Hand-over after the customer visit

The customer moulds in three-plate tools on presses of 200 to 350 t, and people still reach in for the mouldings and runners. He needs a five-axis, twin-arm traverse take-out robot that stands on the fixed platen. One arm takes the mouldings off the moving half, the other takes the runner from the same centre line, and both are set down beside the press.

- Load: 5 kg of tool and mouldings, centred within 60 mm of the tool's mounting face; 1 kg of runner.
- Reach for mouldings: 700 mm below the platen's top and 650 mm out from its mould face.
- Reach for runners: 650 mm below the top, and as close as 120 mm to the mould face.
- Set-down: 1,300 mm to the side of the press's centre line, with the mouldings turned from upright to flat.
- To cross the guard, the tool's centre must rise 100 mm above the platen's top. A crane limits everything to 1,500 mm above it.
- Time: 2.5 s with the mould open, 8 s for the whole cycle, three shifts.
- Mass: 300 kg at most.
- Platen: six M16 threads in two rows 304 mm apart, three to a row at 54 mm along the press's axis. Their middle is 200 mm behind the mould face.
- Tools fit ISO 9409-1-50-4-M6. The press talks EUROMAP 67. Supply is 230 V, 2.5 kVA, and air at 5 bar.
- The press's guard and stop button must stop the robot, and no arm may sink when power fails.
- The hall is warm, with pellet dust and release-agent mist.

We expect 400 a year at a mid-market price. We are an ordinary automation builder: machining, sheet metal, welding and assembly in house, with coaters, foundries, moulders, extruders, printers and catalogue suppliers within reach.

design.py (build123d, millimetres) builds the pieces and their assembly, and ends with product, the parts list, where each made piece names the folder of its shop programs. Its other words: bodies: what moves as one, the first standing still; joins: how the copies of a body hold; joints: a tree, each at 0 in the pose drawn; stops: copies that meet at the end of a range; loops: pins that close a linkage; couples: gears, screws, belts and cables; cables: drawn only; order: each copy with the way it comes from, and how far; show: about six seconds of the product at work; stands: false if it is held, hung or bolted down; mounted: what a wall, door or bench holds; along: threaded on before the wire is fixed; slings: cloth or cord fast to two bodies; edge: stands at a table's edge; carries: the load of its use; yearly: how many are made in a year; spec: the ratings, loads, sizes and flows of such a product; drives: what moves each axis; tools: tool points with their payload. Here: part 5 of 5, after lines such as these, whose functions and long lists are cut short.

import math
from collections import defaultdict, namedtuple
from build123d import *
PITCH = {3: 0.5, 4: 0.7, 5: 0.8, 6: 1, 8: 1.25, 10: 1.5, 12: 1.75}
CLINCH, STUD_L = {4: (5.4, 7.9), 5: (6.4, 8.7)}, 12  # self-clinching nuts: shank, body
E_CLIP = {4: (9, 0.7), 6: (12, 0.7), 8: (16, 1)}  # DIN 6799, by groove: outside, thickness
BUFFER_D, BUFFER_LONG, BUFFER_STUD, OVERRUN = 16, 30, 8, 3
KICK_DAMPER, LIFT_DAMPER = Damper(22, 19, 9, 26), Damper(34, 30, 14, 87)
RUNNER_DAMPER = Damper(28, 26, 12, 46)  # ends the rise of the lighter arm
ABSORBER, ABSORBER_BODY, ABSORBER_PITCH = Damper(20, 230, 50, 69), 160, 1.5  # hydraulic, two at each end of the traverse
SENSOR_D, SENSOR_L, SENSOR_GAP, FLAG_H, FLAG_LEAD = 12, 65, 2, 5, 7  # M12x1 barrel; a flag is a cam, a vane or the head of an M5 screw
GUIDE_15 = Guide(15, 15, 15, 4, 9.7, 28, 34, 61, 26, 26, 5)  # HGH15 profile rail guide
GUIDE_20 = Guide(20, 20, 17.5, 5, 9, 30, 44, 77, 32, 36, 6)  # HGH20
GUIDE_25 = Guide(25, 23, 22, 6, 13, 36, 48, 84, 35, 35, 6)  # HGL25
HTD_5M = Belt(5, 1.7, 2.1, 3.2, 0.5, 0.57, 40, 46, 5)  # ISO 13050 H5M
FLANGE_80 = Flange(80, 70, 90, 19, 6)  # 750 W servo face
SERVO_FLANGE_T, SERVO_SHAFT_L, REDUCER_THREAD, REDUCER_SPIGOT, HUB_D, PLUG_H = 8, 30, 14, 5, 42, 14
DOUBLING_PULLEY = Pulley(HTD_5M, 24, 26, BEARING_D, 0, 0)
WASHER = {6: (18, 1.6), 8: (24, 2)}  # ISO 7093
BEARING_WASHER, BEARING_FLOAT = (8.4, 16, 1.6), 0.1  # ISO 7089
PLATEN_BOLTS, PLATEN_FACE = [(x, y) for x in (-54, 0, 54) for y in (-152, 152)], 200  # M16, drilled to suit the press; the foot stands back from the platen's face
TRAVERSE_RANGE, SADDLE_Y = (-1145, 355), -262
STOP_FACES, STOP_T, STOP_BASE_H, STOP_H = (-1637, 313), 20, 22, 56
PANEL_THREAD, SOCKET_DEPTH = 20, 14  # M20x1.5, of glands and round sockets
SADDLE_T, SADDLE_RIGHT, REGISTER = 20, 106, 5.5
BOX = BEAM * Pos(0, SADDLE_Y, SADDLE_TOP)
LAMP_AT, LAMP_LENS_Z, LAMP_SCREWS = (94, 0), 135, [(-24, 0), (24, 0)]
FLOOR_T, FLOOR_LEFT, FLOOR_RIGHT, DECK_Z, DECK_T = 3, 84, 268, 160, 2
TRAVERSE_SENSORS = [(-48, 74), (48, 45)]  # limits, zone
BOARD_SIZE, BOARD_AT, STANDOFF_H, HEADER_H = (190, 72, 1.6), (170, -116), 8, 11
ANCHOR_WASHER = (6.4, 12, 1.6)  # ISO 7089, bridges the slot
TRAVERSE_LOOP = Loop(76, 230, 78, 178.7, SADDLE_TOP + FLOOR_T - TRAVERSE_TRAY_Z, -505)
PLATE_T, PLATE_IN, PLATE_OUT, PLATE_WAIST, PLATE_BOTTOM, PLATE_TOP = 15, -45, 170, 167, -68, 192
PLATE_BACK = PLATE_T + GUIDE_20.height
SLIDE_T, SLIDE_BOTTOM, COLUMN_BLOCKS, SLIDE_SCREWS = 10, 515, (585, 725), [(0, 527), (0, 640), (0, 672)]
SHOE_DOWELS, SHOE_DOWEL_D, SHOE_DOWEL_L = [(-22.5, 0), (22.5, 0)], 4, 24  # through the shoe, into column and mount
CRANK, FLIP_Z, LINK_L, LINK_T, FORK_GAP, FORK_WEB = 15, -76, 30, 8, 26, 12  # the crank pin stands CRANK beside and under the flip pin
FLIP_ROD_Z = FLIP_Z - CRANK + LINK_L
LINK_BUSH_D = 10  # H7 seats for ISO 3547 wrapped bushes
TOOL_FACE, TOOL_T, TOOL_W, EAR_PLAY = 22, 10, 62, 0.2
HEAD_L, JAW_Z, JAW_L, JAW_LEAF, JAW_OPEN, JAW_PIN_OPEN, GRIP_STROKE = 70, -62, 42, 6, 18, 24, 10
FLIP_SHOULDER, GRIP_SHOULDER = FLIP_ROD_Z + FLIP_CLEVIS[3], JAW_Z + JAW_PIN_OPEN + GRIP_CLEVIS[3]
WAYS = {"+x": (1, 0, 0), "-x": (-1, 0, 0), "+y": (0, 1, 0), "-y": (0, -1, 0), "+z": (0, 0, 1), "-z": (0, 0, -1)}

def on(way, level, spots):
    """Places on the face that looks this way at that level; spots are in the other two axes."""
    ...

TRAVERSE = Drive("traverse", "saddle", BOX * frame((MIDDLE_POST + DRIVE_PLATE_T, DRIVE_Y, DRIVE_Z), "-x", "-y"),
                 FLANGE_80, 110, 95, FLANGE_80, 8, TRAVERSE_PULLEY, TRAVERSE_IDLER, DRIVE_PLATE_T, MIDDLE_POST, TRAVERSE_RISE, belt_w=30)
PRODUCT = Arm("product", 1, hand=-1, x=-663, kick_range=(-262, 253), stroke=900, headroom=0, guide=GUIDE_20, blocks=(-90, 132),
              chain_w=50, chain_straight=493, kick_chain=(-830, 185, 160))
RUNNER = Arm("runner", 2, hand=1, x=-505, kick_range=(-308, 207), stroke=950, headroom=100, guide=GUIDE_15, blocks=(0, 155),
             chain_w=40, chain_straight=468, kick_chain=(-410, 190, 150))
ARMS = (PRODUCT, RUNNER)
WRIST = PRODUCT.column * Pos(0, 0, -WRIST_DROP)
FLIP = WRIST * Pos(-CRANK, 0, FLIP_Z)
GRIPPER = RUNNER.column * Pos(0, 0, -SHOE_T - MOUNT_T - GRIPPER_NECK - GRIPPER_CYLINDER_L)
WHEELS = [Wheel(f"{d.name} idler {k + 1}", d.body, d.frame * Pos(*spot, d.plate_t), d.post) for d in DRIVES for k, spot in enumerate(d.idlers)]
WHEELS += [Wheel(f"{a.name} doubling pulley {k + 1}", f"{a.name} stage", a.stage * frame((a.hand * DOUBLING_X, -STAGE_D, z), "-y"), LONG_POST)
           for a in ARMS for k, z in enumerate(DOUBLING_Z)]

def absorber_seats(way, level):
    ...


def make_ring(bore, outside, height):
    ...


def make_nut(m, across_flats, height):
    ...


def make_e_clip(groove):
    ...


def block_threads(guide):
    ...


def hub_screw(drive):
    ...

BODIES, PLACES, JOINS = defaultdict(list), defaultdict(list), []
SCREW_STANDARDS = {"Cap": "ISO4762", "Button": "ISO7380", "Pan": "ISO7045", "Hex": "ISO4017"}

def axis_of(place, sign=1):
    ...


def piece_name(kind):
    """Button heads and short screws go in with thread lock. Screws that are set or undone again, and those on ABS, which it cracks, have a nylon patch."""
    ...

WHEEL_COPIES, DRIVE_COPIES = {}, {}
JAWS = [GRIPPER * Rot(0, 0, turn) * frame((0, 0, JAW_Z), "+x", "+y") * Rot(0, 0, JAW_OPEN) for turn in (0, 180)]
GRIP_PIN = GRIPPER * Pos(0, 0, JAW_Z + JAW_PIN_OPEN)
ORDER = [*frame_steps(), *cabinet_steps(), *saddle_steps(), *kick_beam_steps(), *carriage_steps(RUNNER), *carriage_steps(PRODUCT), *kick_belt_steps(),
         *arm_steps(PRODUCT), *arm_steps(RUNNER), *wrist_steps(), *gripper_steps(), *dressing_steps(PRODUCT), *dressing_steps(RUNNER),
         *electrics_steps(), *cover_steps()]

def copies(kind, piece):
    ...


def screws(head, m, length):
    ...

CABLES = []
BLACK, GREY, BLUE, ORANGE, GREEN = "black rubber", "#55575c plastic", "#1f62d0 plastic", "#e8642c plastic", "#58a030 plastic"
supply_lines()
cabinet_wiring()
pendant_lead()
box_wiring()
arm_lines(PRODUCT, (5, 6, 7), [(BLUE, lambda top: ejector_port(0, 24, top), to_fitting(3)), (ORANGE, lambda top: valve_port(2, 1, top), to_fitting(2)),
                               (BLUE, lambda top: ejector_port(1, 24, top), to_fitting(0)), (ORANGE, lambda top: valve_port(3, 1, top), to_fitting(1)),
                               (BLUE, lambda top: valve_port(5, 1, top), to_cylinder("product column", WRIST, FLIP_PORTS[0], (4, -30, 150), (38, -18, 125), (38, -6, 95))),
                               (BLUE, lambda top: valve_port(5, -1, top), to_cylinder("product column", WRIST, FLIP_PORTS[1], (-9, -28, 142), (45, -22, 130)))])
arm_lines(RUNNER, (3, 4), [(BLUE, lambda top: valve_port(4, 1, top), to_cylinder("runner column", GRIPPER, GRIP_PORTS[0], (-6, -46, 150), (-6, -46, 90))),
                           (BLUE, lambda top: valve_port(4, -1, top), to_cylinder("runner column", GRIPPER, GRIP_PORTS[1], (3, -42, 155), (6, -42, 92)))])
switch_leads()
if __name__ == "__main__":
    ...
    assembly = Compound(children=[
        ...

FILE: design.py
        *copies("Nut M5", make_nut(5, 8, 4.7)),  # Nut M5
        *copies("Bearing washer", make_ring(*BEARING_WASHER)),  # Bearing washer
        *copies("Anchor washer", make_ring(*ANCHOR_WASHER)),  # Anchor washer
        *copies("Washer M6", make_ring(6.4, *WASHER[6])),  # Washer M6
        *copies("Washer M8", make_ring(8.4, *WASHER[8])),  # Washer M8
        *copies("Clip 4", make_e_clip(4)),  # Clip 4
        *copies("Clip 6", make_e_clip(6)),  # Clip 6
        *copies("Clip 8", make_e_clip(8)),  # Clip 8
        *screws("Button", 3, 6),  # Button screw M3x6, thread lock
        *screws("Button", 3, 10),  # Button screw M3x10, thread lock
        *screws("Button", 4, 8),  # Button screw M4x8, thread lock
        *screws("Button", 4, 10),  # Button screw M4x10, thread lock
        *screws("Button", 5, 8),  # Button screw M5x8, thread lock
        *screws("Button", 5, 10),  # Button screw M5x10, thread lock
        *screws("Button", 5, 12),  # Button screw M5x12, thread lock
        *screws("Button", 5, 16),  # Button screw M5x16, thread lock
        *screws("Button", 5, 20),  # Button screw M5x20, thread lock
        *screws("Button", 6, 12),  # Button screw M6x12, thread lock
        *screws("Button", 6, 16),  # Button screw M6x16, thread lock
        *screws("Button", 8, 16),  # Button screw M8x16, thread lock
        *screws("Button", 8, 40),  # Button screw M8x40, thread lock
        *screws("Button", 8, 45),  # Button screw M8x45, thread lock
        *screws("Button", 8, 75),  # Button screw M8x75, thread lock
        *screws("Cap", 4, 10),  # Cap screw M4x10
        *screws("Cap", 4, 12),  # Cap screw M4x12
        *screws("Cap", 4, 16),  # Cap screw M4x16
        *screws("Cap", 4, 100),  # Cap screw M4x100
        *screws("Cap", 5, 6),  # Cap screw M5x6, thread lock
        *screws("Cap", 5, 10),  # Cap screw M5x10, thread lock
        *screws("Cap", 5, 12),  # Cap screw M5x12
        *screws("Cap", 5, 16),  # Cap screw M5x16
        *screws("Cap", 5, 20),  # Cap screw M5x20
        *screws("Cap", 5, 25),  # Cap screw M5x25, nylon patch
        *screws("Cap", 5, 100),  # Cap screw M5x100
        *screws("Cap", 6, 12),  # Cap screw M6x12
        *screws("Cap", 6, 20),  # Cap screw M6x20
        *screws("Cap", 6, 25),  # Cap screw M6x25
        *screws("Cap", 6, 30),  # Cap screw M6x30, nylon patch
        *screws("Cap", 6, 35),  # Cap screw M6x35, nylon patch
        *screws("Cap", 8, 20),  # Cap screw M8x20
        *screws("Cap", 8, 25),  # Cap screw M8x25
        *screws("Cap", 8, 35),  # Cap screw M8x35
        *screws("Cap", 10, 20),  # Cap screw M10x20, thread lock
        *screws("Cap", 12, 20),  # Cap screw M12x20, thread lock
        *screws("Hex", 5, 12),  # Hex screw M5x12
        *screws("Hex", 5, 16),  # Hex screw M5x16
        *screws("Hex", 6, 20),  # Hex screw M6x20
        *screws("Hex", 6, 25),  # Hex screw M6x25
        *screws("Pan", 4, 10),  # Pan screw M4x10, nylon patch
        *screws("Pan", 5, 10),  # Pan screw M5x10, nylon patch
    ])


# ---- Product
WHITE, ANODISED, DARK = "#f1f1f1 paint", "aluminium", "#33353b paint"
MADE = [
    ("mild steel S235", WHITE, "Pedestal foot, Pedestal near side, Pedestal far side, Pedestal belly, Pedestal wall, Pedestal top, Traverse beam, Beam end plate, Kick beam, Lid strip, "
                               "Traverse rail pad, Kick rail pad"),
    ("steel DC01", WHITE, "Traverse tray, Kick tray, Box front, Box back, Box lid, Lid cheek, Product carriage cover, Runner carriage cover, "
                          "Product outrigger, Runner outrigger, Product arm cover, Runner arm cover, Product chain bracket, Runner chain bracket, Cabinet, Cabinet cover, Pendant holder"),
    ("steel DC01", "zinc steel", "Box floor, Electrics deck, Gap vane"),
    ("mild steel S235", "zinc steel", "Large clamp plate, Small clamp plate, Traverse stop, Kick stop, Jack lug, Tension nut, Zone cam, Limit cam, Striker, Fitting bracket"),
    ("steel C45", "zinc steel", "Traverse idler, Kick idler, Lift idler, Short post, Middle post, Long post, Flip clevis, Gripper clevis, Flip link"),
    ("alloy steel 42CrMo4", "nickel", "Flip pin, Crank pin, Link pin, Jaw pin, Gripper jaw"),
    ("aluminium 6061-T6", ANODISED, "Saddle, Drive plate, Product carriage plate, Runner carriage plate, Kick shelf, Stage end plate, Product slide, Runner slide, "
                                    "Belt tie, Belt block, Belt jaw, Large belt clamp, Small belt clamp, Traverse pulley, Kick pulley, Lift pulley, Doubling pulley, "
                                    "Pulley flange, Product shoe, Runner shoe, Wrist mount, Gripper mount, Product lift head, Runner lift head"),
    ("aluminium 6061-T6", "#33353b anodised", "Wrist fork, Kick anchor, Kick belt jaw"),
    ("aluminium 6061-T6", "#77736c anodised", "Tool bracket, Gripper head"),
    ("aluminium 6063-T6", ANODISED, "Product stage, Runner stage"),
    ("aluminium 6063-T6", WHITE, "Column"),
    ("ABS", "#f1f1f1 plastic", "Traverse cap, Kick cap"),
    ("FR4", "green plastic", "Relay board"),
]


def bought(name, finish, material=None, grams=None, threads=None):
    entry = {"bought": name, "finish": finish, "material": material, "grams": grams, "threads": threads}
    return {key: value for key, value in entry.items() if value}


def tapped(places, m, depth, male=False, pitch=None):
    return [{"male": male, "d": m, "pitch": pitch or PITCH[m], "from": list(p.position), "to": list((p * Pos(0, 0, -depth)).position)} for p in places]


def guide_name(guide):
    return f"profile rail guide {'HGL' if guide is GUIDE_25 else 'HGH'}{guide.size}, size {guide.size}"


def belt_name(drive):
    return f"open toothed belt HTD {drive.pulley.belt.pitch}M x {drive.belt_w}, polyurethane with high-flex steel cord"


def rated_torque(drive):
    return 2.39 if drive.flange is FLANGE_80 else 1.27


def drive_pieces(title, drive, servo_grams, reducer_grams):
    watts = 750 if drive.flange is FLANGE_80 else 400
    servo = f"AC servo motor {watts} W 220 V, {rated_torque(drive)} N m, 3000 rpm, 17-bit absolute encoder" + ", 24 V spring brake 3.2 N m" * ("lift" in drive.name)
    reducer = f"planetary reducer {drive.ratio}:1, size {drive.face.size}"
    threads = tapped(on("+z", 0, drive.face_bolts), drive.face.screw, REDUCER_THREAD) + tapped(on("-z", -drive.reducer_l, drive.bolts), drive.flange.screw, REDUCER_THREAD)
    return {f"{title} servo": bought(servo, "#26272a paint", "aluminium", round(0.82 * servo_grams)),
            f"{title} servo rotor": bought(servo, "steel", "steel", round(0.18 * servo_grams)),
            f"{title} reducer": bought(reducer, "aluminium", "steel", round(0.7 * reducer_grams), threads),
            f"{title} reducer input": bought(reducer, "steel", "steel", round(0.08 * reducer_grams), tapped([hub_screw(drive) * Pos(0, 0, -4.75)], 4, 13)),
            f"{title} reducer output": bought(reducer, "steel", "steel", round(0.22 * reducer_grams), tapped([Pos(0, 0, drive.washer_z - 0.5)], drive.pulley.screw, 16)),
            f"{title} belt": bought(belt_name(drive), "black rubber", "TPU"), f"{title} belt wrap": bought(belt_name(drive), "black rubber", "TPU")}


def chain_piece(loop):
    return {**bought(f"cable chain 25 x {loop.width - 12}, R75", "#38383a plastic", "PA6-GF30"), "flexible": True}


FLIP_CYLINDER, GRIP_CYLINDER = "compact air cylinder, bore 40, stroke 35, 5 bar, with two reed switches 24 V", "air cylinder, bore 20, stroke 10, 5 bar"
PIECES = {name: {"folder": name.lower().replace(" ", "_"), "material": material, "finish": finish} for material, finish, names in MADE for name in names.split(", ")}
PIECES |= {piece_name(kind): {"bought": f"{SCREW_STANDARDS[kind.split()[0]]} {kind.split()[2]}", "finish": "blackened steel" if "Cap" in kind else "zinc steel"}
           for kind in PLACES if " screw M" in kind}
PIECES |= {f"Clip {groove}": {"bought": f"DIN6799 {groove}"} for groove in E_CLIP}
PIECES |= {f"Washer M{m}": bought(f"large washer ISO 7093 M{m}", "zinc steel", "steel") for m in WASHER}
PIECES |= {f"Guide block {g.size}": bought(guide_name(g), "dark grey paint", "steel", grams, tapped(block_threads(g), g.screw, g.thread))
           for g, grams in ((GUIDE_15, 180), (GUIDE_20, 300), (GUIDE_25, 420))}
PIECES |= drive_pieces("Traverse", TRAVERSE, 2200, 2600) | drive_pieces("Kick", PRODUCT.kick, 1200, 1200)
PIECES |= drive_pieces("Product lift", PRODUCT.lift, 2800, 1800) | drive_pieces("Runner lift", RUNNER.lift, 2800, 1800)
PIECES |= {
    "Traverse rail": bought(guide_name(GUIDE_25), "steel", "steel", 6290),
    "Kick rail": bought(guide_name(GUIDE_20), "steel", "steel", 2210),
    "Lift rail 20": bought(guide_name(GUIDE_20), "steel", "steel", 1720),
    "Lift rail 15": bought(guide_name(GUIDE_15), "steel", "steel", 1130),
    "Doubling belt": bought("toothed belt HTD 1620-5M x 20, steel-cord polyurethane", "black rubber", "TPU"),
    "Traverse chain": chain_piece(TRAVERSE_LOOP),
    **{f"{arm.name.title()} {kind} chain": chain_piece(loop) for arm in ARMS for kind, loop in (("kick", arm.kick_loop), ("arm", arm.loop))},
    "Bearing inner ring": {"bought": "BEARING 6001"},
    "Bearing outer ring": {"bought": "BEARING 6001"},
    "Bearing washer": {"bought": "ISO7089 M8"},
    "Anchor washer": {"bought": "ISO7089 M6"},
    "Earth screw": {"bought": "ISO4762 M4x8"},
    "Earth stud": {"bought": f"STUD M4x{STUD_L}"},
    "Earth nut": {"bought": "ISO4032 M4"},
    "Stop nut": {"bought": "ISO4035 M5"},
    **{f"Clinch nut M{m}": {"bought": f"CLINCH M{m}"} for m in CLINCH},
    "Beam dowel": {"bought": "ISO2338 10x20"},
    "Column dowel": {"bought": "ISO2338 6x16"},
    "Shoe dowel": {"bought": f"ISO2338 {SHOE_DOWEL_D}x{SHOE_DOWEL_L}"},
    "Port grommet": bought("grommet strip for a 6 mm edge", "black rubber", "rubber"),
    "Deck grommet": bought("grommet strip for a 2 mm edge", "black rubber", "rubber"),
    "Nut M5": {"bought": "ISO4032 M5"},
    "Lock nut": {"bought": "ISO4035 M12x1"},
    "Jaw dowel": {"bought": "ISO2338 4x18"},
    "Board standoff": {"bought": f"STANDOFF M3x{STANDOFF_H}"},
    "Grommet": bought("cable grommet for a 9 mm hole", "black rubber", "rubber"),
    "Wrist bush": bought("wrapped bronze bush 10 x 12 x 10", "bronze", "phosphor bronze"),
    "Link bush": bought(f"wrapped bronze bush 8 x {LINK_BUSH_D} x {LINK_T}, PTFE lined", "bronze", "phosphor bronze"),
    "Long buffer": bought(f"polyurethane buffer {BUFFER_D} x {BUFFER_LONG}, M6 stud", "black rubber", "TPU", threads=tapped([Pos()], 6, BUFFER_STUD, True)),
    **{name: bought(f"elastomer profile damper {size.d} x {size.length}, stroke {size.stroke}, {size.joules} J, M6 stud", "black rubber", "TPE",
                    threads=tapped([Pos()], 6, BUFFER_STUD, True))
       for name, size in (("Kick damper", KICK_DAMPER), ("Lift damper", LIFT_DAMPER), ("Runner damper", RUNNER_DAMPER))},
    "Shock absorber": bought(f"hydraulic shock absorber M20x1.5, stroke {ABSORBER.stroke}, {ABSORBER.joules} J", "blackened steel", "steel", 300,
                             tapped([Pos(0, 0, ABSORBER_BODY - ABSORBER.length)], ABSORBER.d, ABSORBER_BODY, True, ABSORBER_PITCH)),
    "Thin nut": bought("thin lock nut M20x1.5, 24 across flats", "blackened steel", "steel", threads=tapped([Pos(0, 0, 6)], 20, 6, pitch=1.5)),
    "Cable gland": bought("cable gland M20x1.5, for 7 to 13 mm", "nickel", "brass", 30, tapped([Pos()], PANEL_THREAD, SOCKET_DEPTH, True, 1.5)),
    "Mains inlet": bought("round mains inlet 230 V 16 A, 3 poles, keyed", "nickel", "brass", 50, tapped([Pos()], PANEL_THREAD, SOCKET_DEPTH, True, 1.5)),
    "Pendant socket": bought("round socket, 16 poles, keyed", "nickel", "brass", 50, tapped([Pos()], PANEL_THREAD, SOCKET_DEPTH, True, 1.5)),
    "Deck pillar": bought("hexagon spacer M6 x 160", "zinc steel", "steel", threads=tapped([Pos()], 6, 10, True) + tapped([Pos(0, 0, DECK_Z)], 6, 14)),
    "Flip cylinder": bought(FLIP_CYLINDER, DARK, "aluminium", 400),
    "Flip piston rod": bought(FLIP_CYLINDER, "steel", "steel", 110, tapped([Pos(0, 0, FLIP_SHOULDER)], 8, 8, True)),
    "Gripper cylinder": bought(GRIP_CYLINDER, DARK, "aluminium", 170),
    "Gripper piston rod": bought(GRIP_CYLINDER, "steel", "steel", 35, tapped([Pos(0, 0, GRIP_SHOULDER)], 6, 6, True)),
    "Bulkhead fitting": bought("push-in bulkhead union, 6 mm tube", "nickel", "brass", 20, tapped([Pos()], 12, 19, True, 1)),

    "Tube coupling": bought("plug-in coupling, 6 mm stem to 8 mm tube", BLUE, "PBT-GF30"),
    "Valve manifold": bought("manifold with six 5/2 double-solenoid valves, 24 V 1 W each, and two silencers", "aluminium", "aluminium", 750),
    "Vacuum ejector": bought("vacuum ejector with digital vacuum and pressure switches, 24 V", "#8d9094 plastic", "PBT-GF30", 150),
    "Filter regulator": bought("air filter regulator with gauge, G1/4, 5 bar", "grey plastic", "aluminium", 400),
    "Proximity sensor": bought("inductive proximity sensor M12, 4 mm range, 24 V", "nickel", "brass", 30, tapped([Pos(0, 0, SENSOR_L - 6)], 12, SENSOR_L - 6, True, 1)),
    "Reed switch": bought(FLIP_CYLINDER, "white plastic", "PBT-GF30", 3),
    "Grip sensor": bought("flat inductive proximity sensor, 1.5 mm range, 24 V", "white plastic", "PBT-GF30", 5),
    "Tool plug": bought("keyed sensor socket, 6 poles", "white plastic", "PA6", 15),
    "Controller": bought("five-axis servo drive and controller, 230 V 2.5 kVA, dynamic brakes, I/O extended to 32 inputs and 32 outputs, with fan", "dark grey paint", "aluminium", 7500),
    "Mains filter": bought("mains filter 250 V 16 A", "zinc steel", "steel", 220),
    "Braking resistor": bought("braking resistor 50 ohm 100 W, aluminium housed, with thermal cut-out", "aluminium", "aluminium", 220),
    **dict.fromkeys(("DIN rail", "Terminal rail"), bought("top hat rail EN 60715 35 x 7.5", "zinc steel", "steel")),
    "Breaker": bought("circuit breaker, 2 poles, C16 230 V", "white plastic", "PA6 V0", 220),
    "Contactor": bought("contactor 18 A with mirror contact, 24 V coil with suppressor", "grey plastic", "PA6 V0", 480),
    "Stop safety relay": bought("safety relay 24 V, two channels, monitored reset, four contacts", "yellow plastic", "PA6 V0", 190),
    "Guard safety relay": bought("safety relay 24 V, two channels, two instant and three contacts delayed 0.3 s", "yellow plastic", "PA6 V0", 230),
    "Mains terminal block": bought("terminal block with earth terminals, 7 poles, 20 A", "grey plastic", "PA6 V0", 90),
    "Power supply": bought("power supply 230 V to 24 V 5 A", "grey plastic", "aluminium", 520),
    "Terminal block": bought("terminal block with earth terminals, 8 poles, 20 A", "grey plastic", "PA6 V0", 100),
    "Base socket": bought("EUROMAP 67 bulkhead socket, 50 poles", "grey paint", "aluminium", 220),
    "Teach pendant": bought("7-inch teach pendant with two-channel emergency stop button and enabling switch, 24 V, 4 m lead", "dark grey plastic", "ABS", 1200),
    "Lamp stalk": bought("signal lamp 24 V 3 W, folding base", "white plastic", "ABS", 140, tapped(on("-z", 0, LAMP_SCREWS), 4, 9)),
    "Lamp lens": bought("signal lamp 24 V 3 W, folding base", "#f7f7f7 plastic", "PC", 35),
}
PIECES["Saddle"]["threads"] = tapped(on("+z", 0, TRAVERSE_SENSORS), SENSOR_D, SADDLE_T, pitch=1)
PIECES["Traverse stop"]["threads"] = tapped(absorber_seats("+y", 0), ABSORBER.d, STOP_T, pitch=ABSORBER_PITCH)
for each in ARMS:
    PIECES[f"{each.name.title()} carriage plate"]["threads"] = tapped(each.on("-y", 0, each.sensors), SENSOR_D, PLATE_T, pitch=1)
JOINTS, COUPLES, DRIVEN = [], [], []


def joint(name, kind, parent, child, place, axis, **more):
    JOINTS.append({"name": name, "type": kind, "on": parent, "moves": child, "at": list(place.position), "axis": list(WAYS.get(axis, axis)), **more})


def belt_axis(drive, parent, child, place, axis, limits, span, speed, **more):
    """A slide with its omega drive: rotor, reducer, pulley, and two idlers that roll on the belt's back."""
    name, part, shaft = drive.name, DRIVE_COPIES[drive.name], axis_of(drive.frame)
    lead = drive.pulley.teeth * drive.pulley.belt.pitch
    force = round(rated_torque(drive) * drive.ratio * 0.94 * math.tau / lead * 1000, -1)
    joint(name, "slide", parent, child, place, axis, range=list(limits), **more)  # the controller's limits; the dampers stand just beyond
    joint(f"{name} pulley", "hinge", drive.body, f"{name} pulley", drive.frame, shaft)
    joint(f"{name} rotor", "hinge", drive.body, f"{name} rotor", drive.motor, shaft)
    # The pulley's teeth walk along the open belt, one lead a turn; the idlers only guide it, and are turned by its back
    sense = round(drive.frame.x_axis.direction.dot(Vector(WAYS[axis]))) * (1 if drive.body == child else -1)
    COUPLES.append({"follows": f"{name} pulley", "drive": name, "ratio": sense * 360 / lead, "between": [part["pulley"], span], "belt": part["wrap"]})
    for wheel in (w for w in WHEELS if w.name.startswith(f"{name} idler")):
        joint(wheel.name, "hinge", wheel.body, wheel.name, wheel.seat * Pos(0, 0, wheel.post), shaft)
        COUPLES.append({"follows": wheel.name, "drive": name, "between": [WHEEL_COPIES[wheel.name], span], "friction": True})
    COUPLES.append({"follows": f"{name} rotor", "drive": f"{name} pulley", "ratio": drive.ratio, "between": [part["reducer input"], part["reducer output"]], "unit": True})
    DRIVEN.append({"joint": name, "by": [part["servo"], part["servo rotor"]], "rated": force, "peak": 2.5 * force, "speed": speed, "brake": "lift" in name})


def arm_joints(arm, other):
    carriage, stage, column = (f"{arm.name} {part}" for part in ("carriage", "stage", "column"))
    parked = {other.kick.name: other.kick_range[other is RUNNER]}  # the strokes overlap: the other arm makes room
    belt_axis(arm.kick, "saddle", carriage, arm.carriage * Pos(0, PLATE_BACK - 10, 0), "+x", arm.kick_range, "Kick belt-1", 1200, after=parked)
    belt_axis(arm.lift, carriage, stage, arm.carriage * Pos(0, -20, 0), "+z", arm.lift_range, f"{arm.name.title()} lift belt-1", 1500)
    # One run of the doubling belt is tied to the carriage and the other to the column: the column moves on the stage as far as the stage on the carriage.
    joint(f"{arm.name} telescope", "slide", stage, column, arm.column * Pos(0, 45, COLUMN_BLOCKS[0]), "+z", range=list(arm.lift_range))
    lower, upper = (w for w in WHEELS if w.name.startswith(f"{arm.name} doubling"))
    for wheel in (lower, upper):
        joint(wheel.name, "hinge", stage, wheel.name, wheel.seat * Pos(0, 0, wheel.post), "-y")
    belt, turn = f"Doubling belt-{arm.number}", -arm.hand * 360 / (DOUBLING_PULLEY.teeth * HTD_5M.pitch)
    COUPLES.append({"follows": lower.name, "drive": arm.lift.name, "ratio": turn, "between": [WHEEL_COPIES[lower.name], f"Belt tie-{arm.number}"], "belt": belt})
    COUPLES.append({"follows": upper.name, "drive": lower.name, "between": [WHEEL_COPIES[upper.name], WHEEL_COPIES[lower.name]], "belt": belt})
    COUPLES.append({"follows": f"{arm.name} telescope", "drive": lower.name, "ratio": 1 / turn, "between": [f"Belt jaw-{arm.number}", WHEEL_COPIES[lower.name]], "belt": belt})


belt_axis(TRAVERSE, "frame", "saddle", BOX * Pos(0, 0, -40), "+y", TRAVERSE_RANGE, "Traverse belt-1", 1400)
arm_joints(PRODUCT, RUNNER)
arm_joints(RUNNER, PRODUCT)
joint("flip", "hinge", "product column", "flip", FLIP, "-y", range=[0, 90])
joint("flip rod", "slide", "product column", "flip rod", WRIST, "+z", range=[0, 2 * CRANK])
joint("flip link", "hinge", "flip rod", "flip link", WRIST * Pos(0, 0, FLIP_ROD_Z), "+y")
joint("grip", "slide", "runner column", "grip rod", GRIPPER, "-z", range=[0, GRIP_STROKE])
for k, jaw in enumerate(JAWS):
    joint(f"jaw {k + 1}", "hinge", "runner column", f"jaw {k + 1}", jaw, axis_of(jaw, -1), range=[0, JAW_OPEN])

product = {
    "name": "Five-axis twin-arm traverse take-out robot",
    "yearly": 400,
    "pieces": PIECES,
    "bodies": BODIES,
    "joins": JOINS,
    "joints": JOINTS,
    "couples": COUPLES,
    "loops": [{"between": ["flip link", "flip"], "at": list((WRIST * Pos(0, 0, FLIP_Z - CRANK)).position), "axis": [0, 1, 0]},
              *[{"between": [f"jaw {k + 1}", "grip rod"], "type": "slot", "at": list(GRIP_PIN.position), "axis": [1, 0, 0],
                 "along": list(((jaw * Pos(0, JAW_PIN_OPEN - GRIP_STROKE)).position - GRIP_PIN.position).normalized())} for k, jaw in enumerate(JAWS)]],
    "stops": [{"joint": "flip", "at": 0, "between": ["Tool bracket-1", "Hex screw M5x12-1"]},
              {"joint": "flip", "at": 90, "between": ["Tool bracket-1", "Hex screw M5x16-1"]}],
    "slings": [["Traverse chain-1", "frame", "saddle"],
               *[[f"{arm.name.title()} kick chain-1", "saddle", f"{arm.name} carriage"] for arm in ARMS],
               *[[f"{arm.name.title()} arm chain-1", f"{arm.name} carriage", f"{arm.name} column"] for arm in ARMS]],
    "drives": [*DRIVEN,
               {"joint": "flip", "by": ["Flip cylinder-1", "Flip piston rod-1"], "rated": 8, "peak": 9, "speed": 180},
               {"joint": "grip", "by": ["Gripper cylinder-1", "Gripper piston rod-1"], "rated": 130, "peak": 150, "speed": 100}],
    "tools": [{"on": "Tool bracket-1", "at": list((FLIP * Pos(-TOOL_FACE, 0, 0)).position), "payload_kg": 5},  # centred within 60 of the face: 8 N m when lifting at 1 g
              {"on": "Gripper head-1", "at": list((GRIPPER * Pos(0, 0, -HEAD_L)).position), "payload_kg": 1}],
    # Supply rails
    #   230 V AC, 16 A: mains inlet > terminals > breaker C16 > mains filter > two contactors 18 A in series, all in the fixed cabinet; then 3 x 2.5 (d 10) through
    #     the traverse chain > the box's terminal block > the controller's five drivers (3.05 kW of motors, never all at once; 2.5 kVA connected).
    #   Earth: from the mains terminals to the beam's screw and the studs of cabinet and cover; by the power cable to the box's terminal block, and from there
    #     to the studs of deck, hood and lid; each motor has a core in its power cable.
    #   24 V DC, 5 A: power supply behind the filter > safety relays and contactors 0.7 A, pendant 0.4; by the control cable 7 x 1 (d 10) > controller logic 1.2,
    #     valves 0.3, sensors 0.2, lamp 0.15; through the relay board's fuses > relays and press signals 0.2, two brakes 0.95. 4.1 A in all.
    #   Air, 5 bar: filter regulator > 8 mm hose in the traverse chain > the manifold's inlet > 6 mm tubes to ejectors, cylinders and tool fittings; exhaust by two silencers.
    # Loads and inputs (24 of 32 inputs, 21 of 32 outputs)
    #   Traverse servo (4.2 A, peak 10.5): driver 1; power cable 4 x 0.75 (d 7) and encoder cable (d 6) through the deck's window.
    #   Kick servos (2.6 A, peak 6.5): drivers 2 and 3; power and encoder cables through the kick beam and the kick chains.
    #   Lift servos (4.2 A, peak 10.5): drivers 4 and 5, the same way. Their brakes hang on relays K1 and K2, by two more cores of the power cables;
    #     a diode and a 33 V suppressor in series let each close at once.
    #   Braking resistor: the controller's chopper, d 5. Without mains the drivers short their motors, so that no axis coasts.
    #   Seven proximity sensors (both traverse limits, zone cam, outer limit of each kick, gap between the carriages, each arm up): inputs 1 to 7, a d 4 lead each.
    #     The encoders are absolute, so no axis searches for home. Ejector switches: inputs 8 to 11, d 4.
    #   Two reed switches of the flip and the gripper's inductive sensor: inputs 12 to 14, by the tool plugs and a d 5 cable through each arm chain.
    #     With mouldings held, the product arm goes down only while a reed switch shows the tool flat.
    #     An empty tool of more than 3.2 kg goes down upright at no more than 1.4 m/s, and its quick stop takes the same 0.15 s.
    #   Six valves of two coils: outputs 1 to 12, d 6. Lamp: output 13, d 4. Relays K1, K2 and K4 to K9: outputs 14 to 21, d 9. The fan is inside the controller.
    # Stop circuit: category 1 stop, two channels, monitored
    #   The pendant's emergency stop works the stop safety relay. Two of its contacts go to the press, and two into the channels of the guard safety relay,
    #     in series with the press's two emergency stop contacts and its two guard door contacts; in teach mode the enabling switch bridges the door contacts.
    #   The guard relay's instant contacts (inputs 15 and 16) order the quick stop, which takes 0.15 s from full speed. After 0.3 s its delayed contacts drop
    #     each contactor and the brakes' feed. Both contactors' mirror contacts lie in its reset loop, so a welded one bars the next start.
    # Press interface (EUROMAP 67): base socket > 25 x 0.25 (d 11) through the traverse chain > relay board
    #   From the press: mould open, mould closed, ejector back, ejector forward, automatic, reject: inputs 17 to 22. No arm goes down over the mould without "mould open".
    #   To the press: "mould area free" by two force-guided relays in series. K3 is worked by the sensors alone (both arms up, or on the zone cam), K4 by the
    #     controller from its encoders; their break contacts are read back on inputs 23 and 24 in every cycle.
    #     K5 enable mould close, K6 enable full opening, K7 robot mode, K8 and K9 enable ejector back and forward.
    "cables": CABLES,
    "order": ORDER,
    "show": [{"move": {"product lift": -400, "runner lift": -400, "product kick": -90}, "seconds": 0.8},
             {"move": {"product kick": 0, "runner kick": 50, "grip": GRIP_STROKE}, "seconds": 0.5},
             {"move": {"product kick": -120, "runner kick": 0}, "seconds": 0.5},
             {"move": {"product lift": 0, "runner lift": RUNNER.lift_range[1]}, "seconds": 0.7},
             {"move": {"traverse": -700, "flip": 90}, "seconds": 1.2},
             {"move": {"product lift": -300, "grip": 0}, "seconds": 0.7},
             {"move": {"product lift": 0}, "seconds": 0.6},
             {"move": {"traverse": 0, "flip": 0, "product kick": 0, "runner lift": 0}, "seconds": 1.2}],
    "carries": [{"on": ["Tool bracket-1"], "newtons": 50}],
    "stands": False,  # six M16 bolts hold the foot on the fixed platen; arms and belts are open, and work inside the press's guard
    "mounted": ["Pedestal foot-1"],
    "edge": [-1, 0, PLATEN_FACE],  # the platen's face: the arms reach down past it into the mould
    "spec": {"grams": 250000, "volts": 230, "watts": 2500},
}
